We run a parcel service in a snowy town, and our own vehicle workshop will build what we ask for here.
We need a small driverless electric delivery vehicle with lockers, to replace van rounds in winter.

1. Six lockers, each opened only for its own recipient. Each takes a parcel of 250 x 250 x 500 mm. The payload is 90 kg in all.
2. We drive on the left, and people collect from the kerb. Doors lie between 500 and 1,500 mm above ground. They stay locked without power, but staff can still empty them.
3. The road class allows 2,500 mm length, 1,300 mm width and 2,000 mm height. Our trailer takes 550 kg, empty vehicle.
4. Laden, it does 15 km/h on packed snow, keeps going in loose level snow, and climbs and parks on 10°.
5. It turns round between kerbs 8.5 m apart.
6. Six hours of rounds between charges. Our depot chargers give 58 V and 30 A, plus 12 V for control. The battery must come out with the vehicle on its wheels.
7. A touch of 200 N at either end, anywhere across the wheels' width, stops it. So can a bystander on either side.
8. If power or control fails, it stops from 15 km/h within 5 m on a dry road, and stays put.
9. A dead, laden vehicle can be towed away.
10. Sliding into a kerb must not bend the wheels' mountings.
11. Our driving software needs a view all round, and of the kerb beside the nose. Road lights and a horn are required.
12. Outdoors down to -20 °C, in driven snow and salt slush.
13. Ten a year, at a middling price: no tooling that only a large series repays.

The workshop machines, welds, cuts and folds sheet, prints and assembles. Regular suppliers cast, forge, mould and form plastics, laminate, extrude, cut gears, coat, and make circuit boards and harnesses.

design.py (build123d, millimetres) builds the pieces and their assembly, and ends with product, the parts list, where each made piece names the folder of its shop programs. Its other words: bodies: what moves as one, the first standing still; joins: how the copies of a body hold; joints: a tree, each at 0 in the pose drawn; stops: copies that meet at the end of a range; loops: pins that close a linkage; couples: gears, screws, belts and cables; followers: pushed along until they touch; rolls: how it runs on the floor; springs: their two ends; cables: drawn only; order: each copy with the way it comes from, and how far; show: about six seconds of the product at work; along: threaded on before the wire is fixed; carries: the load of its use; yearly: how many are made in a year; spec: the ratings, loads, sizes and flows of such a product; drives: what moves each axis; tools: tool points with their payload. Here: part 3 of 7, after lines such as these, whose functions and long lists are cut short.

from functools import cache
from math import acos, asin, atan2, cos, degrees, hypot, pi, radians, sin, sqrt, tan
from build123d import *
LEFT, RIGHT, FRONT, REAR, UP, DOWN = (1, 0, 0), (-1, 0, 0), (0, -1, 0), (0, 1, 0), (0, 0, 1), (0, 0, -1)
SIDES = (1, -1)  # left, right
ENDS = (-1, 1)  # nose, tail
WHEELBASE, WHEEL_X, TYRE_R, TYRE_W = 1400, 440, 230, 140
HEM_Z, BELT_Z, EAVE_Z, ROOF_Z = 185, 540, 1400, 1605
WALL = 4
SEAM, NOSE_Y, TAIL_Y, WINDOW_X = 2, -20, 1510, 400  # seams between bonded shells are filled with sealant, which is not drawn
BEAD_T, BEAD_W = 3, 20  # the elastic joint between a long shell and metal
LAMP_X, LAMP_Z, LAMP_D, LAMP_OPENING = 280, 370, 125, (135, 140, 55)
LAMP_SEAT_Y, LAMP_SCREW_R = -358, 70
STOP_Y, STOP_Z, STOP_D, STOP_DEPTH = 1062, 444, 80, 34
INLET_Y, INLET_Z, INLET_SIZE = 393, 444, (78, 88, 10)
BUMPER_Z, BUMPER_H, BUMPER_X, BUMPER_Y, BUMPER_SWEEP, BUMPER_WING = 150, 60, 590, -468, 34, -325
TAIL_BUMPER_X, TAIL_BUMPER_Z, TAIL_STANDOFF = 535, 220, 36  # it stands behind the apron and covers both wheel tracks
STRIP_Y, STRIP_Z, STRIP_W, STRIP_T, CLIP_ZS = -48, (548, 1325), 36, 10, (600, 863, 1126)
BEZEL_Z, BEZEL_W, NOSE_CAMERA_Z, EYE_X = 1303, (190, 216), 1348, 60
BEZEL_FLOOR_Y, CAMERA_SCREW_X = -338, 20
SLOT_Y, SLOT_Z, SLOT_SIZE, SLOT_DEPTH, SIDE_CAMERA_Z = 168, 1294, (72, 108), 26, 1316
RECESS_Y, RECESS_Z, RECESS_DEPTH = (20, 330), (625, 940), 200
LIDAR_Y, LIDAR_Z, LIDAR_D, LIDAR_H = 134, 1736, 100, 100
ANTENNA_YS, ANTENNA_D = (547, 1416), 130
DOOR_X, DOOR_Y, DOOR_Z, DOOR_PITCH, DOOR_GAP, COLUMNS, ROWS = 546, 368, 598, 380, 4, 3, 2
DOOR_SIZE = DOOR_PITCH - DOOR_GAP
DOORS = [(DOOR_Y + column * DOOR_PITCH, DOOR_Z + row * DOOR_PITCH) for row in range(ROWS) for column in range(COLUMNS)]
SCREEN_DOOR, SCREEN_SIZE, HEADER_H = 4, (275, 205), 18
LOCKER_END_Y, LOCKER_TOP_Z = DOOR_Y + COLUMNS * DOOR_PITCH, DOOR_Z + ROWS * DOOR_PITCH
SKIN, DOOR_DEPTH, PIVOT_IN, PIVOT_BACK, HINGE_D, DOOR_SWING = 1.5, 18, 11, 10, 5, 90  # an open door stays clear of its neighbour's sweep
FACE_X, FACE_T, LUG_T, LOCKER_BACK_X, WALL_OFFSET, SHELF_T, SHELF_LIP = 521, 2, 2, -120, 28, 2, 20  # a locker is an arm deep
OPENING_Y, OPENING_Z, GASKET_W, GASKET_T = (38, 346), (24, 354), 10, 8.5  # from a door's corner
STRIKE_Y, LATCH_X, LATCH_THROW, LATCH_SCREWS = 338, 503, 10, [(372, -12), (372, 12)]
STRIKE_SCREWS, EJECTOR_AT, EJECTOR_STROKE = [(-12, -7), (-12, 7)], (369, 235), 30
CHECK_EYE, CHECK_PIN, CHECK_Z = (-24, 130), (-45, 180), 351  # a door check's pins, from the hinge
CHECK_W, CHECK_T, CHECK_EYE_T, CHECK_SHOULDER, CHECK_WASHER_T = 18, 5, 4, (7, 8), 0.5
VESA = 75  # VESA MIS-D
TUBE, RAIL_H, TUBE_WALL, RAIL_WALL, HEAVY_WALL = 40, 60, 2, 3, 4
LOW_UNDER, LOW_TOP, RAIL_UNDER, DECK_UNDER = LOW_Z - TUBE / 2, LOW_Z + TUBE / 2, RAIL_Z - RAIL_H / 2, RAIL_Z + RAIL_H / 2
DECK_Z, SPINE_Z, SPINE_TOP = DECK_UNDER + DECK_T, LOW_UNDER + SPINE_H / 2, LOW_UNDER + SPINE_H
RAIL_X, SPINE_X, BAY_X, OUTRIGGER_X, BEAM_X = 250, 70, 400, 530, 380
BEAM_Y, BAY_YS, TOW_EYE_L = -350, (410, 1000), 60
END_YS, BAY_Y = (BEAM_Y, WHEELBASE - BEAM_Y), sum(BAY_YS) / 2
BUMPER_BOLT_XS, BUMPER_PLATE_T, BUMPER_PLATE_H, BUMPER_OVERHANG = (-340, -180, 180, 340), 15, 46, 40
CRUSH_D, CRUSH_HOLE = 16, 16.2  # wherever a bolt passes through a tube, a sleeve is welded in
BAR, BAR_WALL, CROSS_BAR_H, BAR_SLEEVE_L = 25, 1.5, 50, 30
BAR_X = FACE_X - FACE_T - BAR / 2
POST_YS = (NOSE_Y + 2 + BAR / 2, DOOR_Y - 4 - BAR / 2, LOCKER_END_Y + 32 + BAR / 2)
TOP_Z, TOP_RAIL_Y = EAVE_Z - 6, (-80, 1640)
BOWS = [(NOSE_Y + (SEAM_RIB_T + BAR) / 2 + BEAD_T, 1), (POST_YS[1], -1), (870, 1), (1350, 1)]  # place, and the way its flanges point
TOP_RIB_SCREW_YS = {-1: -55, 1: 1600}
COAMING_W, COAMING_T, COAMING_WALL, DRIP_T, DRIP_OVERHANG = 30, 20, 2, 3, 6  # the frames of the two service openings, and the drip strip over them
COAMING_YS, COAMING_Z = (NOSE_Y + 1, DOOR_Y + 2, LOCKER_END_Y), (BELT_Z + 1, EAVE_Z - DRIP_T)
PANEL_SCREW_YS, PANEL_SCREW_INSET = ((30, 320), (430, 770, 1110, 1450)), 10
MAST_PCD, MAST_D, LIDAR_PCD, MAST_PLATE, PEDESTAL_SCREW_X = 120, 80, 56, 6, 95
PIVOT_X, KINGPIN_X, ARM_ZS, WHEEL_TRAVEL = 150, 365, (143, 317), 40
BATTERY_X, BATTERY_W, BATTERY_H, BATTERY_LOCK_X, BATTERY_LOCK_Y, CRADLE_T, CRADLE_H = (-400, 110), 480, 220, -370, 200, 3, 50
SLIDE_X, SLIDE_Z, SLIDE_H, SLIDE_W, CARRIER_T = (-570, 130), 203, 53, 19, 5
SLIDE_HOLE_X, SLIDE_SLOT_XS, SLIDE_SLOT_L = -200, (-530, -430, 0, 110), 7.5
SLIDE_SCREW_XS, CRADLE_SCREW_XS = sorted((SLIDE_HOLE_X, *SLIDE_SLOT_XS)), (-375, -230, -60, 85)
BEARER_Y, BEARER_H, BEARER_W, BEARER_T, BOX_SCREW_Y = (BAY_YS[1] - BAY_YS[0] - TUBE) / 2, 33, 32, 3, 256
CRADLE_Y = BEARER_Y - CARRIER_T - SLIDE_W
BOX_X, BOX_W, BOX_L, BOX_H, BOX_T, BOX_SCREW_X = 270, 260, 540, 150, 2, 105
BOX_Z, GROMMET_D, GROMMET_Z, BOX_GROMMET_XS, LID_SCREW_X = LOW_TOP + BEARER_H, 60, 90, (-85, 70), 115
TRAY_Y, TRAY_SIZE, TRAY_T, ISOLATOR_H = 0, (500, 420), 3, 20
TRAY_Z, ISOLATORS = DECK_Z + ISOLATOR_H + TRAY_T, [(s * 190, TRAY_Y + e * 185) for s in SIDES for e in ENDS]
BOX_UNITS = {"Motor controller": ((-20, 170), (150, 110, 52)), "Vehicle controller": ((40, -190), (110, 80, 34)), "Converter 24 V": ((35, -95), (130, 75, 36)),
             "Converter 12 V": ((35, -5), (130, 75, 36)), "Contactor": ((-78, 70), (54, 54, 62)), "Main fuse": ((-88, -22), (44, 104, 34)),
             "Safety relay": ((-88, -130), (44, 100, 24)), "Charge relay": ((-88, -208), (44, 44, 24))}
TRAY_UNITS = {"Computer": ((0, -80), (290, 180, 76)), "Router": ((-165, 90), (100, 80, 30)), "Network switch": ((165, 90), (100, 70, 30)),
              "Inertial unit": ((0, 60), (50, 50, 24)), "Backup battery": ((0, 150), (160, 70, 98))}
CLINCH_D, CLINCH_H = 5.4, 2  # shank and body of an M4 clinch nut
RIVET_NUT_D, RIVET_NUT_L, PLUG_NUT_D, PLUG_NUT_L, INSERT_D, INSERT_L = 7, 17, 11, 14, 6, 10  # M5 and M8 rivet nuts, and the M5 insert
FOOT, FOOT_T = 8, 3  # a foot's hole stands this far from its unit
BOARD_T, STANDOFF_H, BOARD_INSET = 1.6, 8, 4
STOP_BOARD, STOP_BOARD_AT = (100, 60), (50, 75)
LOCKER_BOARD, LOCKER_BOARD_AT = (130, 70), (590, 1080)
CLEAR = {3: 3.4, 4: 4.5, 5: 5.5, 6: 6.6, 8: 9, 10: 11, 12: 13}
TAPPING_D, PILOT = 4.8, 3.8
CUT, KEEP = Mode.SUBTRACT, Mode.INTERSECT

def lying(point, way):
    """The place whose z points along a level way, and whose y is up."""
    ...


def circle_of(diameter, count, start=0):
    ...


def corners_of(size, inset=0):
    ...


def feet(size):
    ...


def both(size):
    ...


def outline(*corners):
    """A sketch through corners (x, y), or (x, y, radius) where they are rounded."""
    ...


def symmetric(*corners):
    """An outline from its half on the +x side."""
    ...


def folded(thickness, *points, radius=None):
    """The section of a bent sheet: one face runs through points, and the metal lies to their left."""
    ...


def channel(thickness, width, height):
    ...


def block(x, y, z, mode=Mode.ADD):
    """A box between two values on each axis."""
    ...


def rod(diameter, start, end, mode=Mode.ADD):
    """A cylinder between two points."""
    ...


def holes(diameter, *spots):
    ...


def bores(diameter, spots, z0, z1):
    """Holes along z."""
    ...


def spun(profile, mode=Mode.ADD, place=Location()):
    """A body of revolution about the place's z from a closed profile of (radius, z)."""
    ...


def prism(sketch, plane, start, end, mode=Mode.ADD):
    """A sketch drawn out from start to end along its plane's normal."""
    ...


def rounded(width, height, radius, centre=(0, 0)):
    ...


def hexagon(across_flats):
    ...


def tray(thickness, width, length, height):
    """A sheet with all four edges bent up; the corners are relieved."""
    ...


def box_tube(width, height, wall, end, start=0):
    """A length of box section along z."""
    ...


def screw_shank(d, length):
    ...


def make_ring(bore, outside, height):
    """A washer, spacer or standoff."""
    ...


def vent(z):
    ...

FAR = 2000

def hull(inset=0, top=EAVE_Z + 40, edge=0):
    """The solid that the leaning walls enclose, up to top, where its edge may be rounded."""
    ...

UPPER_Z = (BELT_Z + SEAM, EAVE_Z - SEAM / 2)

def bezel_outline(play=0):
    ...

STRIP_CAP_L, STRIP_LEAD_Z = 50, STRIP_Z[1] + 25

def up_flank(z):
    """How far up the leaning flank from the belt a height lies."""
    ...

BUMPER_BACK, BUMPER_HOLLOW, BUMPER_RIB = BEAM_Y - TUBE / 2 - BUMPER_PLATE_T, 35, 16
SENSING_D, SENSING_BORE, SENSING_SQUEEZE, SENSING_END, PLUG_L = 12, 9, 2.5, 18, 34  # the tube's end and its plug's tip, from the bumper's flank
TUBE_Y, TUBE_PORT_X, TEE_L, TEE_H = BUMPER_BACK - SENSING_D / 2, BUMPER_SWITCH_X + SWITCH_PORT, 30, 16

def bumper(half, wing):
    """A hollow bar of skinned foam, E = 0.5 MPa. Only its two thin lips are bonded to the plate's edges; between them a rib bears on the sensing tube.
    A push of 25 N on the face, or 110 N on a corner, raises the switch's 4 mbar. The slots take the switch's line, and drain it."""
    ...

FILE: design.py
def make_tail_bumper():
    """Its lower lip is notched for the plate's legs."""
    (inner, outer), margin = BUMPER_BOLT_XS[2:], BUMPER_PLATE_H / 2 + 1
    with BuildPart() as foam:
        add(bumper(TAIL_BUMPER_X, BUMPER_BACK + BUMPER_PLATE_T))
        for s in SIDES:
            block((s * (inner - margin), s * (outer + margin)), (BUMPER_BACK, 0), (-BUMPER_H, 0), CUT)
    return foam.part


def make_sensing_tube(half):
    """With a moulded-on tee for the switch's line; drawn round, without the rib's squeeze."""
    ends = [(x, 0, 0) for x in both(half - SENSING_END)]
    with BuildPart() as tube:
        rod(SENSING_D, *ends)
        rod(5, (TUBE_PORT_X, 0, 0), (TUBE_PORT_X, 0, TEE_H))
        rod(SENSING_BORE, *ends, CUT)
        bores(2.5, [(TUBE_PORT_X, 0)], 0, TEE_H)
    return tube.part


def make_bumper_plug():
    """Pushed into an end of a sensing tube, beyond the plate, and 0.3 tight in its bore; its head lies on the bumper's flank."""
    r = (SENSING_BORE + 0.3) / 2
    with BuildPart() as plug:
        spun([(0, -PLUG_L), (r - 1, -PLUG_L), (r, 3 - PLUG_L), (r, 0), (7, 0), (7, 2.5, 2), (0, 2.5)])
    return plug.part


def make_bumper_plate(half, rise=0):
    """The origin is between its bolts; where the bumper stands higher than they do, two legs reach down to them."""
    height, (inner, outer) = BUMPER_PLATE_H, BUMPER_BOLT_XS[2:]
    with BuildPart() as plate:
        with BuildSketch():
            add(rounded(2 * half, height, 4, (0, rise)))
            with Locations(*[(s * (inner + outer) / 2, rise / 2) for s in SIDES]):
                RectangleRounded(outer - inner + height, height + rise, 4)
            holes(10, *[(x, 0) for x in BUMPER_BOLT_XS])
        extrude(amount=BUMPER_PLATE_T)
    return plate.part


SPACER_D, SPACER_BORE = 25, 13


def make_bumper_spacer():
    """Welded on the tail's plate; it reaches under the apron to the beam."""
    return make_ring(SPACER_BORE, SPACER_D, TAIL_STANDOFF)


# ---------------------------------------------------------------- upper frame

BOW_T, BOW_TOP_X, BRIDGE_T, BRIDGE_HOLE = 1.5, 280, 4, 20
BOW_Z, SHIM_W = ROOF_Z - WALL - BEAD_T, 116


def make_floor_bar():
    """Bolted to the outriggers."""
    start = POST_YS[0] - BAR / 2
    with BuildPart() as tube:
        box_tube(BAR, BAR, BAR_WALL, POST_YS[2] + BAR / 2 - start)
        for y in BAY_YS:
            rod(CRUSH_HOLE, (0, -BAR, y - start), (0, BAR, y - start), CUT)
    return tube.part


def make_eave_bar():
    with BuildPart() as tube:
        box_tube(BAR, BAR, BAR_WALL, TOP_RAIL_Y[1] - TOP_RAIL_Y[0])
        for y in TOP_RIB_SCREW_YS.values():
            rod(RIVET_NUT_D, (0, 0, y - TOP_RAIL_Y[0]), (0, BAR, y - TOP_RAIL_Y[0]), CUT)
    return tube.part


def make_cross_bar():
    half = BAR_X - BAR / 2
    with BuildPart() as tube:
        box_tube(BAR, CROSS_BAR_H, TUBE_WALL, 2 * half)
        for s in SIDES:
            rod(CRUSH_HOLE, (0, -CROSS_BAR_H, half + s * RAIL_X), (0, CROSS_BAR_H, half + s * RAIL_X), CUT)
    return tube.part


def make_body_post():
    with BuildPart() as tube:
        box_tube(BAR, BAR, BAR_WALL, TOP_Z - DECK_Z - 2 * BAR)
        vent(100)
    return tube.part


def make_locker_bearer():
    with BuildPart() as tube:
        box_tube(BAR, BAR, BAR_WALL, POST_YS[2] - POST_YS[1] - BAR)
        vent(100)
    return tube.part


def make_roof_bow():
    """A channel across the eave bars; the roof lies on a bead on its top flange. At -20 C the roof is 4.2 shorter than the steel: the beads shear, and the thin webs lean with it."""
    height, half = BOW_Z - TOP_Z, BAR_X + BAR / 2
    with BuildPart() as bow:
        prism(folded(BOW_T, (BAR / 2, height), (-BAR / 2, height), (-BAR / 2, 0), (BAR / 2, 0)), Plane.YZ, *both(half))
        prism(symmetric((half, 0), (half, 45), (450, 140), (BOW_TOP_X, height - 10), (BOW_TOP_X, height)), Plane.XZ, *both(BAR), KEEP)
        for s in SIDES:
            prism(outline((s * 20, 35, 15), (s * 480, 35, 10), (s * 425, 112, 20), (s * 265, height - 42, 20), (s * 20, height - 42, 15)), Plane.XZ, *both(BAR), CUT)
    return bow.part


def make_lidar_bridge():
    with BuildPart() as plate:
        with BuildSketch():
            add(symmetric((65, BOWS[0][0] + BAR / 2 - LIDAR_Y), (65, POST_YS[1] - BAR / 2 - LIDAR_Y)))
            holes(BRIDGE_HOLE, (0, 0))
            holes(RIVET_NUT_D, *circle_of(MAST_PCD, 4, 45))
        extrude(amount=-BRIDGE_T)
    return plate.part


def make_mast_shim():
    """Fills the beads' gap under the mast, so that its screws clamp the roof on metal."""
    with BuildPart() as shim:
        with BuildSketch():
            RectangleRounded(SHIM_W, SHIM_W, 10)
            holes(BRIDGE_HOLE + 4, (0, 0))
            holes(CLEAR[6], *circle_of(MAST_PCD, 4, 45))
        extrude(amount=BEAD_T)
    return shim.part


# ---------------------------------------------------------------- lockers and side panels

HINGE_X, PANEL_T = DOOR_X - PIVOT_BACK, 2
HINGE_Y = DOOR_GAP / 2 + PIVOT_IN  # from a door's corner
HINGES = [(HINGE_X, y + HINGE_Y) for y, _ in DOORS[:COLUMNS]]
BUSH_HOLE, BUSH_LIP = 6, 0.5
WALL_YS = [DOOR_Y + WALL_OFFSET + k * DOOR_PITCH for k in range(COLUMNS + 1)]
SHELF_ZS = [DOOR_Z + OPENING_Z[0] + row * DOOR_PITCH for row in range(ROWS)] + [LOCKER_TOP_Z - 2]
DUCT, WIRE_HOLE, LATCH_BACK = 25, 20, 13  # leads and cords run in square tubes, and pass the back through holes that take their plugs
WIRE_Y, SCREEN_WIRE, SCREEN_ENTRY = DOOR_PITCH + WALL_OFFSET - (SKIN + DUCT) / 2, WALL_OFFSET + (SKIN + DUCT) / 2, (-120, -122)  # from a door's corner, and on the screen's door
WIRE_HOLES = [*((y + WIRE_Y, z + DOOR_PITCH / 2) for y, z in DOORS), (DOORS[SCREEN_DOOR][0] + SCREEN_WIRE, SHELF_ZS[-1] - SHELF_LIP - DUCT / 2 - 2)]
HINGE_ZS = [DOOR_Z + (DOOR_GAP - LUG_T) / 2 - BUSH_LIP + row * DOOR_PITCH for row in range(ROWS + 1)]  # a door rests on its lug, with 1 of play above
FACE_BACK = FACE_X - FACE_T
COAMING_X = FACE_BACK + COAMING_T
PANEL_GAP, PANEL_SEAL_T = DOOR_X - PANEL_T - COAMING_X, 8  # the heads of the rivet nuts keep the gap
PANEL_SCREW_ZS = (COAMING_Z[0] + PANEL_SCREW_INSET, COAMING_Z[1] - PANEL_SCREW_INSET)
PANEL_YS, COAMING_MID_Z = list(zip(COAMING_YS, COAMING_YS[1:])), sum(COAMING_Z) / 2
STILE_SCREW_YS = [(front + PANEL_SCREW_INSET, rear - PANEL_SCREW_INSET) for front, rear in PANEL_YS]
STILE_L = COAMING_Z[1] - COAMING_Z[0] - 2 * COAMING_W


def coaming_tube(length, nuts):
    """x points to the panel, y away from the opening, or towards it in the lower rail."""
    y = COAMING_W / 2 - PANEL_SCREW_INSET
    with BuildPart() as tube:
        box_tube(COAMING_T, COAMING_W, COAMING_WALL, length)
        for z, way in nuts:
            rod(RIVET_NUT_D, (0, way * y, z), (COAMING_T, way * y, z), CUT)
    return tube.part


def make_coaming_rail(way):
    """Over (1) or under (-1) both openings."""
    return coaming_tube(COAMING_YS[-1] - COAMING_YS[0], [(y - COAMING_YS[0], way) for ys in PANEL_SCREW_YS for y in ys])


def make_coaming_stile():
    return coaming_tube(STILE_L, [(STILE_L / 2, 1)])


def make_drip_strip():
    """The roof's edge is bedded on it, and its water falls clear of the panels."""
    with BuildPart() as strip:
        prism(outline(*[(-x, y) for x, ys in ((FACE_BACK + 1, COAMING_YS[::2]), (DOOR_X + DRIP_OVERHANG, COAMING_YS[::-2])) for y in ys]), Plane.XY, 0, DRIP_T)
        fillet(strip.edges().filter_by(Axis.Z).group_by(Axis.X)[0], DRIP_OVERHANG)
    return strip.part


def lip_seal(width, height, free, centre=(0, 0)):
    """A foot round an opening, with a lip about 1.2 thick that leans away from it; drawn free."""
    ring = lambda margin, z: Pos(0, 0, z) * rounded(width + 2 * margin, height + 2 * margin, 8 + margin, centre)
    with BuildPart() as seal:
        extrude(ring(GASKET_W, 0), 2)
        loft([ring(2, 2), ring(GASKET_W, free)], ruled=True)
        loft([ring(0, 0), ring(0, 2), ring(GASKET_W - 2, free)], ruled=True, mode=CUT)
    return seal.part


def make_panel_seal(k):
    front, rear = PANEL_YS[k]
    return lip_seal(rear - front - 2 * COAMING_W + 7, STILE_L + 7, PANEL_SEAL_T)


def right_panel(k):
    """A flat cover on a service opening: x runs rearward, y up."""
    front, rear = PANEL_YS[k]
    prism(rounded(rear - front - SEAM, COAMING_Z[1] - COAMING_Z[0] - SEAM, 2, ((front + rear) / 2, COAMING_MID_Z)), Plane.XY, 0, PANEL_T)
    bores(CLEAR[6], [*((y, z) for y in PANEL_SCREW_YS[k] for z in PANEL_SCREW_ZS), *((y, COAMING_MID_Z) for y in STILE_SCREW_YS[k])], 0, PANEL_T)


def make_side_panel(s=1):
    """Between nose and lockers, with the openings of the wedge recess and the camera slot; z points outward from the left one's face, and inward from the right one's.
    The left one is bonded to the posts. The right one is screwed on, and opens the computer's bay"""
    rear, depth = DOOR_Y - DOOR_GAP / 2, DOOR_X - BAR_X + 8
    with BuildPart() as panel:
        if s > 0:
            prism(folded(PANEL_T, (NOSE_Y, depth), (NOSE_Y, 0), (rear, 0), (rear, depth)), Plane.XZ, -UPPER_Z[1], -UPPER_Z[0])
        else:
            right_panel(0)
        block(RECESS_Y, RECESS_Z, (0, PANEL_T), CUT)
        prism(rounded(*SLOT_SIZE, 4, (SLOT_Y, SLOT_Z)), Plane.XY, 0, PANEL_T, CUT)
        if s > 0:
            for z in ((0, DECK_Z + BAR + 2), (TOP_Z - BAR - 2, FAR)):
                block(both(FAR), z, (DOOR_X - FACE_X - 2, depth), CUT)
            mirror(about=Plane.XY, mode=Mode.REPLACE)
    return panel.part


RECESS_W, RECESS_H = RECESS_Y[1] - RECESS_Y[0], RECESS_Z[1] - RECESS_Z[0] + 9
RECESS_SLOPE = atan2(RECESS_DEPTH, RECESS_H)  # from upright


def make_recess_liner():
    """The sloping floor of the recess with its two cheeks; y runs up the slope from the front edge."""
    length = hypot(RECESS_DEPTH, RECESS_H)
    rise = 4 * SKIN
    with BuildPart() as liner:
        prism(channel(SKIN, RECESS_W + 2 * SKIN, RECESS_DEPTH), Plane.XZ, -length, 0)
        prism(outline((rise / tan(RECESS_SLOPE), 0), (length - rise * tan(RECESS_SLOPE), 0), (length - rise * tan(RECESS_SLOPE), rise),
                      (RECESS_H * cos(RECESS_SLOPE), RECESS_H * sin(RECESS_SLOPE)), (rise / tan(RECESS_SLOPE), rise)), Plane.YZ, *both(RECESS_W), KEEP)
    return liner.part


RANGER_X, RANGER_SIZE, CEILING_T = 60, (44, 36, 28), 6


def make_recess_ceiling():
    """Through its window the range sensor looks down and out at the kerb; x points inward."""
    with BuildPart() as plate:
        with BuildSketch():
            add(outline((0, -RECESS_W / 2 - 5), (RECESS_DEPTH + 5, -RECESS_W / 2 - 5, 3), (RECESS_DEPTH + 5, RECESS_W / 2 + 5, 3), (0, RECESS_W / 2 + 5)))
            holes(30, (RANGER_X, 0))
            holes(4, *[(RANGER_X + x, y) for x, y in feet(RANGER_SIZE)])
        extrude(amount=CEILING_T)
    return plate.part


def make_service_panel():
    with BuildPart() as panel:
        right_panel(1)
    return panel.part


LUG_Y = (-9, 31)  # the edges of a hinge lug, from the rod


def make_face_frame():
    """The plate that the doors shut on, with slots for the hinge lugs; x runs rearward and y up."""
    with BuildPart() as plate:
        with BuildSketch():
            add(outline((DOOR_Y - 1, BELT_Z + 5), (POST_YS[2] + BAR / 2, BELT_Z + 5), (POST_YS[2] + BAR / 2, TOP_Z - 1), (DOOR_Y - 1, TOP_Z - 1)))
            with Locations(*DOORS):
                add(locker_opening(), mode=CUT)
            holes(CLEAR[4], *[(y + dy, z + DOOR_PITCH / 2 + dz) for y, z in DOORS for dy, dz in LATCH_SCREWS])
            holes(12.5, *[(y + EJECTOR_AT[0], z + EJECTOR_AT[1]) for y, z in DOORS])
            with Locations(*[(y + sum(LUG_Y) / 2, z) for _, y in HINGES for z in HINGE_ZS]):
                Rectangle(LUG_Y[1] - LUG_Y[0] + 0.3, LUG_T + 0.3, mode=CUT)
        extrude(amount=FACE_T)
    return plate.part


def locker_opening():
    return rounded(OPENING_Y[1] - OPENING_Y[0], OPENING_Z[1] - OPENING_Z[0], 8, (sum(OPENING_Y) / 2, sum(OPENING_Z) / 2))


def make_door_gasket():
    """The shut door bends its lip down to 7, which takes 26 N all round and puts 14 N on the latch."""
    return lip_seal(OPENING_Y[1] - OPENING_Y[0], OPENING_Z[1] - OPENING_Z[0], GASKET_T, (sum(OPENING_Y) / 2, sum(OPENING_Z) / 2))


def make_hinge_lug():
    """Pushed through the face frame from behind; the origin is on the hinge rod, and y points inward."""
    back, (front, rear) = HINGE_X - FACE_BACK, LUG_Y
    with BuildPart() as lug:
        with BuildSketch():
            add(outline((front, -7.5, 7), (7, -7.5, 7), (rear, back - 6), (rear, back), (rear + 3, back), (rear + 3, back + 8, 2), (front - 3, back + 8, 2), (front - 3, back), (front, back)))
            holes(HINGE_D + 0.2, (0, 0))
            with Locations((WALL_OFFSET - HINGE_Y, back + 7.5)):  # for the locker's wall
                Rectangle(4, 16, mode=CUT)
        extrude(amount=LUG_T / 2, both=True)
    return lug.part


def make_locker_wall():
    with BuildPart() as wall:
        with BuildSketch():
            add(outline((LOCKER_BACK_X, DECK_Z + BAR, 2), (FACE_BACK, DECK_Z + BAR, 2), (FACE_BACK, SHELF_ZS[-1], 2), (LOCKER_BACK_X, SHELF_ZS[-1], 2)))
        extrude(amount=SKIN / 2, both=True)
    return wall.part


def make_locker_shelf():
    with BuildPart() as shelf:
        tray(SHELF_T, FACE_BACK - LOCKER_BACK_X, DOOR_PITCH - SKIN, SHELF_LIP)
    return shelf.part


LOCKER_BOARD_POSTS = [(LOCKER_BOARD_AT[0] + x, LOCKER_BOARD_AT[1] + y) for x, y in corners_of(LOCKER_BOARD, BOARD_INSET)]


def make_locker_back():
    front, rear, foot = WALL_YS[0] - SKIN / 2, WALL_YS[-1] + SKIN / 2, SHELF_ZS[0] - SHELF_LIP
    with BuildPart() as back:
        with BuildSketch():
            add(outline((front, foot, 2), (rear, foot, 2), (rear, SHELF_ZS[-1], 2), (front, SHELF_ZS[-1], 2)))
            holes(WIRE_HOLE, *WIRE_HOLES)
            holes(4.2, *LOCKER_BOARD_POSTS)
        extrude(amount=-SKIN)
    return back.part


def make_locker_cleat():
    """Laps the lockers' back and the bearer under it, and is bonded to both."""
    with BuildPart() as cleat:
        prism(outline((WALL_YS[0], DECK_Z + 2, 2), (WALL_YS[-1], DECK_Z + 2, 2), (WALL_YS[-1], SHELF_ZS[0] + 5, 2), (WALL_YS[0], SHELF_ZS[0] + 5, 2)), Plane.XY, -SKIN, 0)
    return cleat.part


def make_wire_duct():
    """Bonded along a locker's wall, from its back to the latch."""
    with BuildPart() as duct:
        box_tube(DUCT, DUCT, SKIN, LATCH_X - LATCH_BACK - LOCKER_BACK_X - 1)
    return duct.part


LINK_Z = CHECK_Z - CHECK_WASHER_T - CHECK_T  # the underside of a check's link
EYE_ROOT, EYE_Z = 50, LINK_Z - CHECK_SHOULDER[1] / 2


def door():
    """The outer pan of a door: x runs rearward from its middle, z inward from its face."""
    tray(SKIN, DOOR_SIZE, DOOR_SIZE, DOOR_DEPTH - SKIN)
    x = PIVOT_IN - DOOR_SIZE / 2
    rod(BUSH_HOLE, (x, -DOOR_SIZE, PIVOT_BACK), (x, DOOR_SIZE, PIVOT_BACK), CUT)


def make_door():
    with BuildPart() as pan:
        door()
    return pan.part


def make_screen_door():
    with BuildPart() as pan:
        door()
        prism(rounded(SCREEN_SIZE[0] - 12, SCREEN_SIZE[1] - 12, 4), Plane.XY, 0, SKIN, CUT)
    return pan.part


def make_door_liner(screen=False):
    """The check's eye comes through the slot, which its weld then shuts; y points down."""
    with BuildPart() as liner:
        with BuildSketch():
            RectangleRounded(DOOR_SIZE, DOOR_SIZE, 4)
            holes(CLINCH_D, *[(STRIKE_Y - DOOR_PITCH / 2 + x, y) for x, y in STRIKE_SCREWS])
            with Locations((HINGE_Y + CHECK_EYE[1] - DOOR_PITCH / 2, DOOR_PITCH / 2 - EYE_Z)):
                Rectangle(EYE_ROOT + 0.4, CHECK_EYE_T + 0.4, mode=CUT)
            if screen:
                holes(CLEAR[4], *corners_of((VESA, VESA)))
                holes(WIRE_HOLE, SCREEN_ENTRY)
        extrude(amount=SKIN)
    return liner.part

def make_door_strike():
    """An angle on the liner; the latch's bolt shoots through its window. x runs rearward, z inward."""
    face = DOOR_X - DOOR_DEPTH
    with BuildPart() as strike:
        prism(folded(3, (-24, 0), (3, 0), (3, face - LATCH_X + 12)), Plane.XZ, *both(14))
        block((0, 3), both(7), (face - LATCH_X - 6, face - LATCH_X + 5.1), CUT)
        bores(CLEAR[4], STRIKE_SCREWS, 0, 3)
    return strike.part


def make_hinge_bush():
    with BuildPart() as bush:
        spun([(HINGE_D / 2 + 0.05, -BUSH_LIP), (5, -BUSH_LIP), (5, 0), (BUSH_HOLE / 2 + 0.05, 0), (BUSH_HOLE / 2 + 0.05, 3), (2.8, 3.5), (HINGE_D / 2 + 0.05, 3.5)])
    return bush.part


SILL_Z = DOOR_Z - DOOR_GAP / 2
ROD_Z = SILL_Z - PLUG_NUT_L + 10
HINGE_ROD_L = LOCKER_TOP_Z + SEAM + HEADER_H - SKIN - 0.5 - ROD_Z


def make_hinge_rod():
    """Goes in from below, stands on a set screw in the sill, and is shut in by the header."""
    r = HINGE_D / 2
    with BuildPart() as pin:
        spun([(0, 0), (r - 0.5, 0), (r, 0.5), (r, HINGE_ROD_L - 0.5), (r - 0.5, HINGE_ROD_L), (0, HINGE_ROD_L)])
    return pin.part


CHECK_SPAN = (Vector(CHECK_PIN) - Vector(CHECK_EYE)).length, (Vector(CHECK_PIN) - Vector(CHECK_EYE).rotate(Axis.Z, -DOOR_SWING)).length  # shut, open
CHECK_WAY = (Vector(CHECK_PIN) - Vector(CHECK_EYE)).normalized()


def make_check_link():
    """The end of its slot stops the open door. It drags between two sprung washers with 14 N, so that the door stays where it is left."""
    start, end = CHECK_SPAN[0] - 8, CHECK_SPAN[1] - 0.2
    with BuildPart() as link:
        with BuildSketch():
            SlotCenterPoint((end / 2, 0), (end, 0), CHECK_W)
            SlotCenterPoint(((start + end) / 2, 0), (end, 0), CHECK_SHOULDER[0] + 0.4, mode=CUT)
            holes(5, (0, 0))
        extrude(amount=CHECK_T)
    return link.part


def make_check_rail():
    """Welded behind the face frame, along the top of an opening; it carries the check's fixed pin at the origin."""
    root, (front, rear) = FACE_BACK - HINGE_X - CHECK_PIN[0], (y - HINGE_Y - CHECK_PIN[1] for y in OPENING_Y)
    with BuildPart() as rail:
        with BuildSketch():
            add(outline((root, front), (root, rear), (root - 8, rear, 3), (-10, 12, 20), (-10, -12, 20), (root - 8, front, 3)))
            holes(5, (0, 0))
        extrude(amount=CHECK_T)
    return rail.part


def make_door_rib():
    """Crosses the door between its two skins, and ends in the check's eye, at the origin."""
    liner = PIVOT_BACK - DOOR_DEPTH - CHECK_EYE[0]
    near, far, front, rear = liner + SKIN, liner + DOOR_DEPTH - SKIN, 12 - CHECK_EYE[1], DOOR_SIZE - PIVOT_IN - 15 - CHECK_EYE[1]
    with BuildPart() as web:
        with BuildSketch():
            add(outline((far, front), (far, rear), (near, rear), (near, EYE_ROOT / 2), (liner - 1, EYE_ROOT / 2), (-10, 8, 10), (-10, -8, 10), (liner - 1, -EYE_ROOT / 2), (near, -EYE_ROOT / 2), (near, front)))
            holes(CHECK_SHOULDER[0] + 0.3, (0, 0))
        extrude(amount=CHECK_EYE_T / 2, both=True)
    return web.part


def make_check_pin():
    d, length = CHECK_SHOULDER
    with BuildPart() as pin:
        screw_shank(5, CHECK_T)
        spun([(0, 0), (d / 2, 0), (d / 2, length), (5.5, length), (5.5, length + 2.7), (0, length + 2.7)])
        prism(hexagon(3), Plane.XY, length, length + 2.7, CUT)
    return pin.part


def make_check_spring():
    """A spring washer on the fixed pin's head, drawn 0.2 into the washer that it presses."""
    r, height = CHECK_SHOULDER[0] / 2 + 0.1, CHECK_SHOULDER[1] - CHECK_T - 2 * CHECK_WASHER_T + 0.2
    with BuildPart() as spring:
        spun([(r, 0), (r + 0.6, 0), (7, height - 0.3), (7, height), (6.4, height), (r, 0.3)])
    return spring.part


def make_ejector_case():
    """Holds the spring; z points out from the face frame."""
    with BuildPart() as case:
        spun([(0, -70), (6, -70), (6, 0), (8, 0), (8, 2), (3.05, 2), (3.05, -4), (4.55, -4), (4.55, -10 - EJECTOR_STROKE - 2), (0, -10 - EJECTOR_STROKE - 2)])
    return case.part


def make_ejector_pin():
    """When the bolt is drawn it pushes the door out far enough for fingers to get behind the edge."""
    tip, head = DOOR_X - DOOR_DEPTH - FACE_X, -4 - EJECTOR_STROKE
    with BuildPart() as pin:
        spun([(0, head - 6), (4.5, head - 6), (4.5, head), (3, head), (3, tip, 2), (0, tip)])
    return pin.part


LATCH_L, LATCH_START = 55, STRIKE_Y + 12


def make_latch_case():
    """Gear motor, bolt spring, door switch and a release that works from inside the locker or by a cord; the origin is on the bolt at the case's mouth."""
    face = FACE_BACK - LATCH_X
    with BuildPart() as case:
        block((-LATCH_BACK, face), (0, LATCH_L), both(19))
        block(both(5.1), (0, 30 + LATCH_THROW), both(5.1), CUT)
        for y, z in LATCH_SCREWS:
            rod(4, (face - 8, y - LATCH_START, z), (face, y - LATCH_START, z), CUT)
    return case.part


def make_latch_bolt():
    """Slanted on the outside, to 2 beyond where the strike arrives, so that the door shuts by a push."""
    with BuildPart() as bolt:
        prism(outline((-5, -14.5), (-4.5, -14.5), (5, -5), (5, 30), (-5, 30)), Plane.XY, *both(5))
    return bolt.part


def make_sill():
    with BuildPart() as sill:
        prism(folded(SKIN, (DOOR_X, UPPER_Z[0]), (DOOR_X, SILL_Z), (FACE_X, SILL_Z), (FACE_X, SILL_Z - 18)), Plane.XZ, -LOCKER_END_Y, -DOOR_Y)
        bores(PLUG_NUT_D, HINGES, SILL_Z - SKIN, SILL_Z)
    return sill.part


def make_header(columns):
    """A strip of box section over so many doors; the hinge rods stand up into it."""
    width = DOOR_X - FACE_X
    with BuildPart() as header:
        box_tube(width, HEADER_H, SKIN, columns * DOOR_PITCH - DOOR_GAP)
        for k in range(columns):
            x, z = FACE_X + width / 2 - HINGE_X, PIVOT_IN + k * DOOR_PITCH
            rod(HINGE_D + 1, (x, 0, z), (x, -HEADER_H, z), CUT)
    return header.part


SCREEN_SOCKET = (-80, -70, 9)  # sunk in its top edge, inside the door


def make_screen_case():
    """Its bezel lies on the door's face; z points inward."""
    with BuildPart() as case:
        prism(rounded(*SCREEN_SIZE, 6), Plane.XY, -3, 0)
        prism(rounded(SCREEN_SIZE[0] - 13, SCREEN_SIZE[1] - 13, 4), Plane.XY, 0, DOOR_DEPTH - SKIN)
        block(both(99.5), both(77.5), (-3, -1), CUT)
        bores(4, corners_of((VESA, VESA)), DOOR_DEPTH - 10, DOOR_DEPTH)
        with Locations(SCREEN_SOCKET):
            Box(13, 40, 10, align=(Align.CENTER, Align.MAX, Align.CENTER), mode=CUT)
    return case.part


def make_screen_glass():
    with BuildPart() as glass:
        block(both(98), both(76), (-2.6, -1))
    return glass.part


# ---------------------------------------------------------------- lamps and sensors

LAMP_SCREWS = circle_of(2 * LAMP_SCREW_R, 3, 90)


def make_lamp_bucket(s=1):
    """Bonded behind the apron's opening, whose curve it follows; the origin is on the lamp's seat, and z points inward."""
    place = lying((s * LAMP_X, LAMP_SEAT_Y, LAMP_Z), REAR)
    with BuildPart() as bucket:
        prism(rounded(158, 162, 66), Plane.XY, -40, 0)
        add(place.inverse() * hull(WALL), mode=KEEP)
        prism(rounded(*LAMP_OPENING), Plane.XY, -40, -12, CUT)
        bores(LAMP_D + 1, [(0, 0)], -40, 0)
        bores(PILOT, LAMP_SCREWS, -11, 0)
    return bucket.part


def make_lamp_body():
    """Bright rim, reflector bowl and projector; z points inward from its flange."""
    r = LAMP_D / 2
    with BuildPart() as lamp:
        spun([(0, 42), (30, 42), (r - 4, 12), (r - 4, 3), (77, 3), (77, 0), (r, 0), (r, -22, 2), (r - 8, -22), (r - 8, -12), (46, 0), (24, 14), (0, 16)])
        spun([(0, 16), (19, 16), (19, -6), (12, -11), (0, -13)], place=Pos(0, 24))
        for s in SIDES:
            spun([(0, 16), (15, 16), (15, 0), (0, -5)], place=Pos(s * 22, -20))
        bores(CLEAR[5], LAMP_SCREWS, 0, 3)
    return lamp.part


def make_lamp_lens():
    r = LAMP_D / 2 - 8.05
    with BuildPart() as lens:
        spun([(0, -27), (30, -25.5), (r, -21), (r, -18), (30, -23), (0, -24.5)])
    return lens.part


CAMERA, EYE = (55, 55, 22), (34, 38, 14)
CAMERA_SCREWS = [(s * CAMERA_SCREW_X, 0) for s in SIDES]


def make_camera_bezel():
    """Fills the notch of the window, and holds the camera between two light sensors; z points out from the pocket's floor."""
    place = lying((0, BEZEL_FLOOR_Y, NOSE_CAMERA_Z), FRONT)
    with BuildPart() as plug:
        prism(bezel_outline(0.4), Plane.XZ, -BEZEL_FLOOR_Y, FAR)
        block(both(FAR), both(FAR), (0, TOP_Z - 0.5), KEEP)
        add(hull(0), mode=KEEP)
    with BuildPart() as bezel:
        block(both(BEZEL_W[1] / 2 + 10), (BEZEL_Z - 12 - NOSE_CAMERA_Z, TOP_Z - 0.5 - NOSE_CAMERA_Z), (-4, 40))
        add(place.inverse() * hull(WALL), mode=KEEP)
        add(place.inverse() * plug.part)
        prism(symmetric((84, -35, 6), (92, 36, 6)), Plane.XY, 0, 40, CUT)
        bores(CLEAR[3], CAMERA_SCREWS, -4, 0)
        bores(14, [(0, 0), (-EYE_X, 0), (EYE_X, 0)], -4, 0)
    return bezel.part


def make_camera():
    with BuildPart() as camera:
        prism(rounded(*CAMERA[:2], 5), Plane.XY, 0, CAMERA[2])
        spun([(0, CAMERA[2]), (19, CAMERA[2]), (19, CAMERA[2] + 14, 1), (14, CAMERA[2] + 14), (14, CAMERA[2] + 11), (0, CAMERA[2] + 11)])
        rod(10, (0, 0, -10), (0, 0, 0))
        bores(3, CAMERA_SCREWS, 0, 7)
        bores(6, corners_of(CAMERA, 7), CAMERA[2] - 1.5, CAMERA[2])  # the sunk screws of its face
    return camera.part


def make_camera_lens():
    with BuildPart() as lens:
        spun([(0, 0), (14, 0), (14, 3), (9, 5.5), (0, 7)], place=Pos(0, 0, CAMERA[2] + 11))
    return lens.part


def make_light_sensor():
    with BuildPart() as sensor:
        prism(rounded(*EYE[:2], 5), Plane.XY, 0, EYE[2])
        bores(13, [(0, 0)], EYE[2] - 4, EYE[2])
        rod(8, (0, 0, -10), (0, 0, 0))
    return sensor.part


def make_camera_pocket():
    """Bonded behind the slot of a side panel; the origin is under the camera, and z points out."""
    centre = (0, SLOT_Z - SIDE_CAMERA_Z)
    with BuildPart() as pocket:
        prism(rounded(SLOT_SIZE[0] + 6, SLOT_SIZE[1] + 6, 7, centre), Plane.XY, -4, SLOT_DEPTH)
        prism(rounded(SLOT_SIZE[0] + 28, SLOT_SIZE[1] + 28, 12, centre), Plane.XY, SLOT_DEPTH - 3, SLOT_DEPTH)
        prism(rounded(*SLOT_SIZE, 4, centre), Plane.XY, 0, SLOT_DEPTH, CUT)
        bores(CLEAR[3], CAMERA_SCREWS, -4, 0)
        bores(14, [(0, 0)], -4, 0)
    return pocket.part


STRIP_L = up_flank(STRIP_Z[1]) - up_flank(STRIP_Z[0])


def make_indicator_strip():
    """Lies on the flank, from its foot upward."""
    with BuildPart() as strip:
        prism(symmetric((STRIP_W / 2, 0), (STRIP_W / 2, STRIP_T, 3)), Plane.XZ, -STRIP_L, 0)
    return strip.part


def make_strip_clip():
    with BuildPart() as clip:
        prism(symmetric((STRIP_W / 2 + 10, 0), (STRIP_W / 2 + 10, 3), (STRIP_W / 2 + 6, STRIP_T + 5, 6)), Plane.XZ, *both(12))
        prism(symmetric((STRIP_W / 2 + 0.2, 0), (STRIP_W / 2 + 0.2, STRIP_T, 3)), Plane.XZ, *both(12), CUT)
    return clip.part


def make_strip_cap():
    """Covers the strip's lead where it enters the pillar."""
    with BuildPart() as cap:
        prism(rounded(54, STRIP_CAP_L, 8), Plane.XY, 0, 22)
        fillet(cap.edges().group_by(Axis.Z)[-1], 7)
        prism(rounded(44, STRIP_CAP_L - 8, 4), Plane.XY, 0, 18, CUT)
        block(both(5), (-STRIP_CAP_L, 0), (0, STRIP_T), CUT)
    return cap.part


def make_stop_cup():
    """Sinks a stop button or the service switch below the flank; z points out from the flank."""
    r = STOP_D / 2
    with BuildPart() as cup:
        spun([(r - 0.3, 0), (r - 0.3, -WALL), (r + 12, -WALL), (r + 12, -WALL - 3), (r, -WALL - 3), (r - 4, -STOP_DEPTH - 3), (11.25, -STOP_DEPTH - 3), (11.25, -STOP_DEPTH),
              (r - 7, -STOP_DEPTH), (r - 2.5, 0)])
    return cup.part


def make_stop_button():
    """Mushroom head for a 22 mm hole to IEC 60947-5-1."""
    with BuildPart() as button:
        spun([(0, -48), (9, -48), (9, -16), (11, -16), (11, 0), (15, 0), (15, 8), (10, 8), (10, 16), (23, 16), (23, 24, 4), (12, 29), (0, 30)])
    return button.part


def make_service_switch():
    """Its handle is a key, which comes out when it is off."""
    with BuildPart() as switch:
        spun([(0, -45), (10, -45), (10, -16), (11, -16), (11, 0), (24, 0), (24, 12, 3), (0, 12)])
        block(both(22), both(6), (12, 30))
    return switch.part


FLAP_PIVOT = (8 - INLET_SIZE[0] / 2, 0, -3)


def make_charge_inlet():
    """Socket behind a flush flap; z points out from the flank."""
    width, height, corner = INLET_SIZE
    with BuildPart() as inlet:
        prism(rounded(width - 0.6, height - 0.6, corner), Plane.XY, -22, -1)
        prism(rounded(width + 22, height + 22, corner + 8), Plane.XY, -WALL - 3, -WALL)
        rod(44, (0, 0, -60), (0, 0, -22))
        prism(rounded(width - 3, height - 4, corner - 2), Plane.XY, -14, 0, CUT)
        bores(34, [(0, 0)], -40, 0)
        rod(28, (0, 0, -40), (0, 0, -18))
        bores(4.2, circle_of(16, 4, 45), -40, -18)  # plus, minus, pilot and the charger's 12 V, out of a finger's reach
        rod(3.1, (FLAP_PIVOT[0], -height / 2, FLAP_PIVOT[2]), (FLAP_PIVOT[0], height / 2, FLAP_PIVOT[2]), CUT)
    return inlet.part


def make_charge_flap():
    width, height, corner = INLET_SIZE
    x, _, z = FLAP_PIVOT
    with BuildPart() as flap:
        prism(outline((x, 5 - height / 2), (width / 2 - 5, 5 - height / 2, corner - 3), (width / 2 - 5, height / 2 - 5, corner - 3), (x, height / 2 - 5)), Plane.XY, z, 0)
        rod(6, (x, 7 - height / 2, z), (x, height / 2 - 7, z))
        rod(3, (x, 1.2 - height / 2, z), (x, height / 2 - 1.2, z))
    return flap.part


MAST_L = LIDAR_Z - ROOF_Z - 2 * MAST_PLATE


def mast_disc(diameter, bore, hole, spots):
    with BuildPart() as disc:
        with BuildSketch():
            Circle(diameter / 2)
            holes(bore, (0, 0))
            holes(hole, *spots)
        extrude(amount=MAST_PLATE)
    return disc.part


def make_mast_foot():
    """Bedded on butyl tape, which is not drawn"""
    return mast_disc(MAST_PCD + 24, MAST_D - 8, CLEAR[6], circle_of(MAST_PCD, 4, 45))


def make_mast_head():
    return mast_disc(LIDAR_D - 4, 24, CLEAR[4], circle_of(LIDAR_PCD, 3))


def make_mast_tube():
    return make_ring(MAST_D - 6, MAST_D, MAST_L)


def make_pedestal():
    """Foot, waist, band and cone round the mast. It is screwed from inside the roof, and drains at the back"""
    top = LIDAR_Z - ROOF_Z
    with BuildPart() as pedestal:
        spun([(111, 0), (111, 12, 2), (105, 14), (108, 54), (112, 56), (112, 69, 5), (55, top, 3), (LIDAR_D / 2 + 0.5, top), (LIDAR_D / 2 + 0.5, top - 3), (53.5, top - 3),
              (109, 67), (109, 58), (105, 56), (102, 12), (99, 0)])
        for s in SIDES:
            rod(18, (s * PEDESTAL_SCREW_X, 0, 0), (s * PEDESTAL_SCREW_X, 0, INSERT_L + 4))
        bores(INSERT_D, [(s * PEDESTAL_SCREW_X, 0) for s in SIDES], 0, INSERT_L + 1.5)
        block(both(5), (90, 120), (0, 3), CUT)
    return pedestal.part


LIDAR_WINDOW = (22, 86)


def make_lidar_base():
    """Holds the scan motor and the rotary transformer."""
    with BuildPart() as base:
        spun([(0, -8), (7, -8), (7, 0), (LIDAR_D / 2, 0), (LIDAR_D / 2, LIDAR_WINDOW[0]), (8, LIDAR_WINDOW[0]), (8, LIDAR_WINDOW[1]), (0, LIDAR_WINDOW[1])])
        bores(4, circle_of(LIDAR_PCD, 3), 0, 9)
    return base.part


def make_lidar_window():
    with BuildPart() as window:
        spun([(r, z) for r, zs in ((LIDAR_D / 2 - 2, LIDAR_WINDOW), (LIDAR_D / 2, LIDAR_WINDOW[::-1])) for z in zs])
    return window.part


def make_lidar_cap():
    with BuildPart() as cap:
        spun([(0, LIDAR_WINDOW[1]), (LIDAR_D / 2, LIDAR_WINDOW[1]), (LIDAR_D / 2, LIDAR_H, 4), (0, LIDAR_H)])
    return cap.part


def make_lidar_rotor():
    low, high = LIDAR_WINDOW[0] + 0.1, LIDAR_WINDOW[1] - 0.1
    with BuildPart() as rotor:
        spun([(8.05, low), (44, low), (44, low + 6), (14, low + 6), (14, high), (8.05, high)])
        block((-30, 28), both(30), (low + 6, high - 8))
        for s in SIDES:
            rod(26, (28, s * 15, 54), (35, s * 15, 54))
        bores(16.1, [(0, 0)], low, high)
    return rotor.part


ANTENNA_SOCKETS = {"satellite": (4, 0, -30), "radio": (-4, 0, -42)}  # staggered, so that the nut passes and fingers reach each


def make_antenna_base():
    """The two elements' leads come out through the stud."""
    with BuildPart() as base:
        spun([(0, -18), (8, -18), (8, 0), (52, 0), (ANTENNA_D / 2 - 4, 20), (0, 20)])
        for x, y, z in ANTENNA_SOCKETS.values():
            rod(3, (x, y, 0), (x, y, z))
            rod(6, (x, y, z + 9), (x, y, z))
    return base.part


def make_antenna_dome():
    r = ANTENNA_D / 2
    with BuildPart() as radome:
        with BuildSketch(Plane.XZ):
            with BuildLine():
                Polyline((0, 45), (0, 20), (r, 20), (r, 27))
                TangentArc((0, 45), (r, 27), tangent=(1, 0))
            make_face()
        revolve(axis=Axis.Z)
    return radome.part


# ---------------------------------------------------------------- supply and control

SOCKET_H, SOCKET_PITCH = 10, 20
SOCKETS = {name: names.split(", ") for name, names in {
    "Motor controller": "U, V, W, encoder, plus, minus, bus", "Converter 24 V": "in, stop board, computer", "Converter 12 V": "in, controller, backup",
    "Vehicle controller": "battery, right front, left front, headlamps, horn, actuators, computer, right indicator, left indicator, supply, motor, stop board, right rear, left rear, tail lamps, inlet, charge, antenna",
    "Contactor": "coil, in, out", "Main fuse": "brake, steering, minus in, in, 24 V, 12 V, charge, minus out, out", "Safety relay": "stop board", "Charge relay": "coil, inlet, out, monitor",
    "Inertial unit": "computer", "Backup battery": "router, lockers, in, switch, key",
    "Computer": "right ranger, right camera, service, supply, tail camera, rear antenna, inertial, switch, front antenna, nose camera, lidar, bus, left camera, left ranger",
    "Router": "antenna, supply, switch, lockers", "Network switch": "router, supply, screen, computer"}.items()}
FINS = {"Motor controller": 12, "Converter 24 V": 10, "Converter 12 V": 10, "Computer": 24}


def socket_spots(size, count):
    columns = min(count, (size[0] - 4) // SOCKET_PITCH)
    rows = -(-count // columns)
    return [((k % columns - (columns - 1) / 2) * SOCKET_PITCH, (k // columns - (rows - 1) / 2) * SOCKET_PITCH, size[2] + SOCKET_H) for k in range(count)]


def boxed_unit(size, fins=0, sockets=1):
    """A cased unit on two feet, with its keyed sockets on top."""
    width, length, height = size
    with BuildPart() as unit:
        prism(rounded(width, length, 4), Plane.XY, 0, height)
        prism(rounded(width + 4 * FOOT - 2, min(length - 10, 40), 4), Plane.XY, 0, FOOT_T)
        if fins:
            with BuildSketch(Plane.XY.offset(height)):
                with GridLocations(width / (fins + 1), length, fins, 2):
                    Rectangle(5, length - 28)
            extrude(amount=-10, mode=CUT)
        with BuildSketch(Plane.XY.offset(height)):
            with Locations(*[spot[:2] for spot in socket_spots(size, sockets)]):
                add(outline((-8, -8, 3), (8, -8, 3), (8, 4), (4, 8), (-8, 8, 3)))
        extrude(amount=SOCKET_H)
        bores(CLEAR[4], feet(size), 0, FOOT_T)
    return unit.part


def make_unit(name):
    return boxed_unit((BOX_UNITS | TRAY_UNITS)[name][1], FINS.get(name, 0), len(SOCKETS[name]))


def make_range_sensor():
    return boxed_unit(RANGER_SIZE)


def unit_screws(units):
    return [(x + dx, y + dy) for (x, y), size in units.values() for dx, dy in feet(size)]


CRADLE_Z, CRADLE_X, BATTERY_THREAD = LOW_TOP + 4, sum(BATTERY_X) / 2, 16
BATTERY_Z = (CRADLE_Z + CRADLE_T, CRADLE_Z + CRADLE_T + BATTERY_H)
BATTERY_LOCKS = [(BATTERY_LOCK_X, y) for y in both(BATTERY_LOCK_Y)]
BATTERY_SOCKETS = [(BATTERY_X[0] - SOCKET_H, BAY_Y + y, 300) for y in (-195, 150)]  # power, management


def make_battery():
    """Bolted into its cradle from below; handle and sockets are behind the hatch."""
    with BuildPart() as pack:
        block(BATTERY_X, both(BATTERY_W / 2), BATTERY_Z)
        fillet(pack.edges().filter_by(Axis.Z), 12)
        for e in ENDS:
            rod(14, (BATTERY_X[0], e * 80, 330), (BATTERY_X[0] - 45, e * 80, 330))
        rod(16, (BATTERY_X[0] - 40, -90, 330), (BATTERY_X[0] - 40, 90, 330))
        for x, y, z in BATTERY_SOCKETS:
            prism(rounded(40, 30, 5, (y - BAY_Y, z)), Plane.YZ, x, BATTERY_X[0])
        bores(8, BATTERY_LOCKS, BATTERY_Z[0], BATTERY_Z[0] + BATTERY_THREAD)
    return pack.part


def make_battery_cradle():
    """Hangs between the slides, which carry it clear of the skirt; there the battery is unbolted and lifted out."""
    with BuildPart() as cradle:
        tray(CRADLE_T, BATTERY_X[1] - BATTERY_X[0] + 14, 2 * CRADLE_Y, CRADLE_H)
        prism(rounded(380, 340, 40), Plane.XY, 0, CRADLE_T, CUT)
        bores(CLEAR[8], [(x - CRADLE_X, y) for x, y in BATTERY_LOCKS], 0, CRADLE_T)
        for x in CRADLE_SCREW_XS:
            rod(CLEAR[5], *[(x - CRADLE_X, y, SLIDE_Z - CRADLE_Z) for y in both(CRADLE_Y)], CUT)
    return cradle.part


def make_battery_slide():
    """The fixed member; z points from its carrier to the battery. The round hole places it, and the slots take up the scatter of the others."""
    with BuildPart() as slide:
        block(SLIDE_X, both(SLIDE_H / 2), (0, SLIDE_W - 4))
        block(SLIDE_X, both(SLIDE_H / 2 - 2), (2, SLIDE_W - 6), CUT)
        block(SLIDE_X, both(SLIDE_H / 2 - 6), (2, SLIDE_W), CUT)
        bores(CLEAR[5], [(SLIDE_HOLE_X, 0)], 0, 2)
        with BuildSketch():
            with Locations(*[(x, 0) for x in SLIDE_SLOT_XS]):
                SlotOverall(SLIDE_SLOT_L, CLEAR[5])
        extrude(amount=2, mode=CUT)
    return slide.part


def make_battery_runner():
    """The moving member with the tab of its lock, and holes for a driver; the middle member and the balls are drawn as part of it"""
    with BuildPart() as runner:
        block(SLIDE_X, both(SLIDE_H / 2 - 2.05), (2.1, SLIDE_W - 6.1))
        block(SLIDE_X, both(14), (2.1, SLIDE_W))
        block(SLIDE_X, both(10), (0, SLIDE_W - 6), CUT)
        block((SLIDE_X[0], SLIDE_X[0] + 25), both(3), (SLIDE_W, SLIDE_W + 14))
        bores(12, [(x, 0) for x in SLIDE_SCREW_XS], 0, 2 * SLIDE_W)
        bores(5, [(x, 0) for x in CRADLE_SCREW_XS], 0, SLIDE_W)
    return runner.part


STOP_BOARD_POSTS = [(STOP_BOARD_AT[0] + x, STOP_BOARD_AT[1] + y) for x, y in corners_of(STOP_BOARD, BOARD_INSET)]
LID_H, LID_SCREW_Z, LID_GAP, LID_GASKET_T = 26, BOX_H - 12, 4, 6


def make_power_box():
    """After folding, its corners and their reliefs are welded watertight; the beads are not drawn"""
    with BuildPart() as box:
        tray(BOX_T, BOX_W, BOX_L, BOX_H)
        for e in ENDS:
            block(both(BOX_W / 2 - BOX_T - 0.3), (e * BOX_L / 2, e * (BOX_L / 2 - BOX_T)), (4 * BOX_T, BOX_H))
        for x in both(LID_SCREW_X):
            rod(RIVET_NUT_D, (x, -BOX_L, LID_SCREW_Z), (x, BOX_L, LID_SCREW_Z), CUT)
        for x in BOX_GROMMET_XS:
            rod(GROMMET_D, (x, -BOX_L, GROMMET_Z), (x, BOX_L, GROMMET_Z), CUT)
        bores(CLEAR[5], [(s * BOX_SCREW_X, e * BOX_SCREW_Y) for s in SIDES for e in ENDS], 0, BOX_T)
        bores(CLINCH_D, unit_screws(BOX_UNITS), 0, BOX_T)
        bores(4.2, STOP_BOARD_POSTS, 0, BOX_T)
    return box.part


LID_PLAY = 1  # a side; the heads of the rivet nuts take it up
LID_W, LID_L = (size + 2 * (LID_PLAY + SKIN) for size in (BOX_W, BOX_L))


def make_power_lid():
    z = BOX_H + LID_GAP + SKIN - LID_SCREW_Z
    with BuildPart() as lid:
        tray(SKIN, LID_W, LID_L, LID_H)
        for x in both(LID_SCREW_X):
            rod(CLEAR[5], (x, -BOX_L, z), (x, BOX_L, z), CUT)
    return lid.part


def make_lid_gasket():
    """Drawn free; the box's rim sinks a third of the way into it."""
    with BuildPart() as gasket:
        with BuildSketch():
            RectangleRounded(BOX_W + 1, BOX_L + 1, 1)
            RectangleRounded(BOX_W - 20, BOX_L - 20, 4, mode=CUT)
        extrude(amount=LID_GASKET_T)
    return gasket.part


def make_grommet(hole=GROMMET_D, wall=4):
    """Only the rim is drawn, without the membrane that seals round each cable"""
    r = hole / 2
    with BuildPart() as grommet:
        spun([(r - wall, 2, 1), (r + wall, 2), (r + wall, 0), (r + 0.2, 0), (r + 0.2, -5), (r - 1, -7), (r - wall, -7, 1)])
    return grommet.part


def make_computer_tray():
    with BuildPart() as plate:
        with BuildSketch():
            RectangleRounded(*TRAY_SIZE, 15)
            holes(CLEAR[6], *[(x, y - TRAY_Y) for x, y in ISOLATORS])
            holes(CLINCH_D, *unit_screws(TRAY_UNITS))
        extrude(amount=-TRAY_T)
    return plate.part


def make_isolator():
    with BuildPart() as mount:
        spun([(0, -12), (3, -12), (3, 0), (12.5, 0), (12.5, 3), (11, 10), (12.5, ISOLATOR_H - 3), (12.5, ISOLATOR_H), (3, ISOLATOR_H), (3, ISOLATOR_H - 9), (0, ISOLATOR_H - 9)])
    return mount.part


def circuit_board(size):
    with BuildPart() as board:
        with BuildSketch():
            Rectangle(*size)
            holes(3.2, *corners_of(size, BOARD_INSET))
        extrude(amount=BOARD_T)
    return board.part


def make_stop_board():
    """Chains every stop contact into both loops of the safety relay, and hands its outputs on to the coils, each with a fast clamp; a transistor lets the vehicle controller set the parking brake."""
    return circuit_board(STOP_BOARD)


def make_locker_board():
    """A controller with six transistor outputs for the latches, and inputs for their door switches."""
    return circuit_board(LOCKER_BOARD)


def make_horn():
    with BuildPart() as horn:
        prism(rounded(22, 95, 6, (0, -36)), Plane.XY, 0, 2)
        spun([(0, 2), (24, 2), (24, 20), (44, 24), (44, 34, 4), (0, 38)], place=Pos(0, -75))
        bores(CLEAR[5], [(0, 0)], 0, 2)
    return horn.part


def make_bumper_switch():
    """Pressure-wave switch with its vent, on one foot."""
    with BuildPart() as switch:
        prism(rounded(66, 26, 4, (22, 0)), Plane.XY, 0, 2)
        prism(rounded(42, 26, 4, (34, 0)), Plane.XY, 2, 22)
        bores(CLEAR[5], [(0, 0)], 0, 2)
    return switch.part


# ---------------------------------------------------------------- places

WHEELS = [(s, y) for y in (0, WHEELBASE) for s in SIDES]  # front left, front right, rear left, rear right
ARMS = [(s, z) for s in SIDES for z in ARM_ZS]  # left lower, left upper, right lower, right upper
STUD_WAYS = dict(zip(ARM_ZS, (1, -1)))
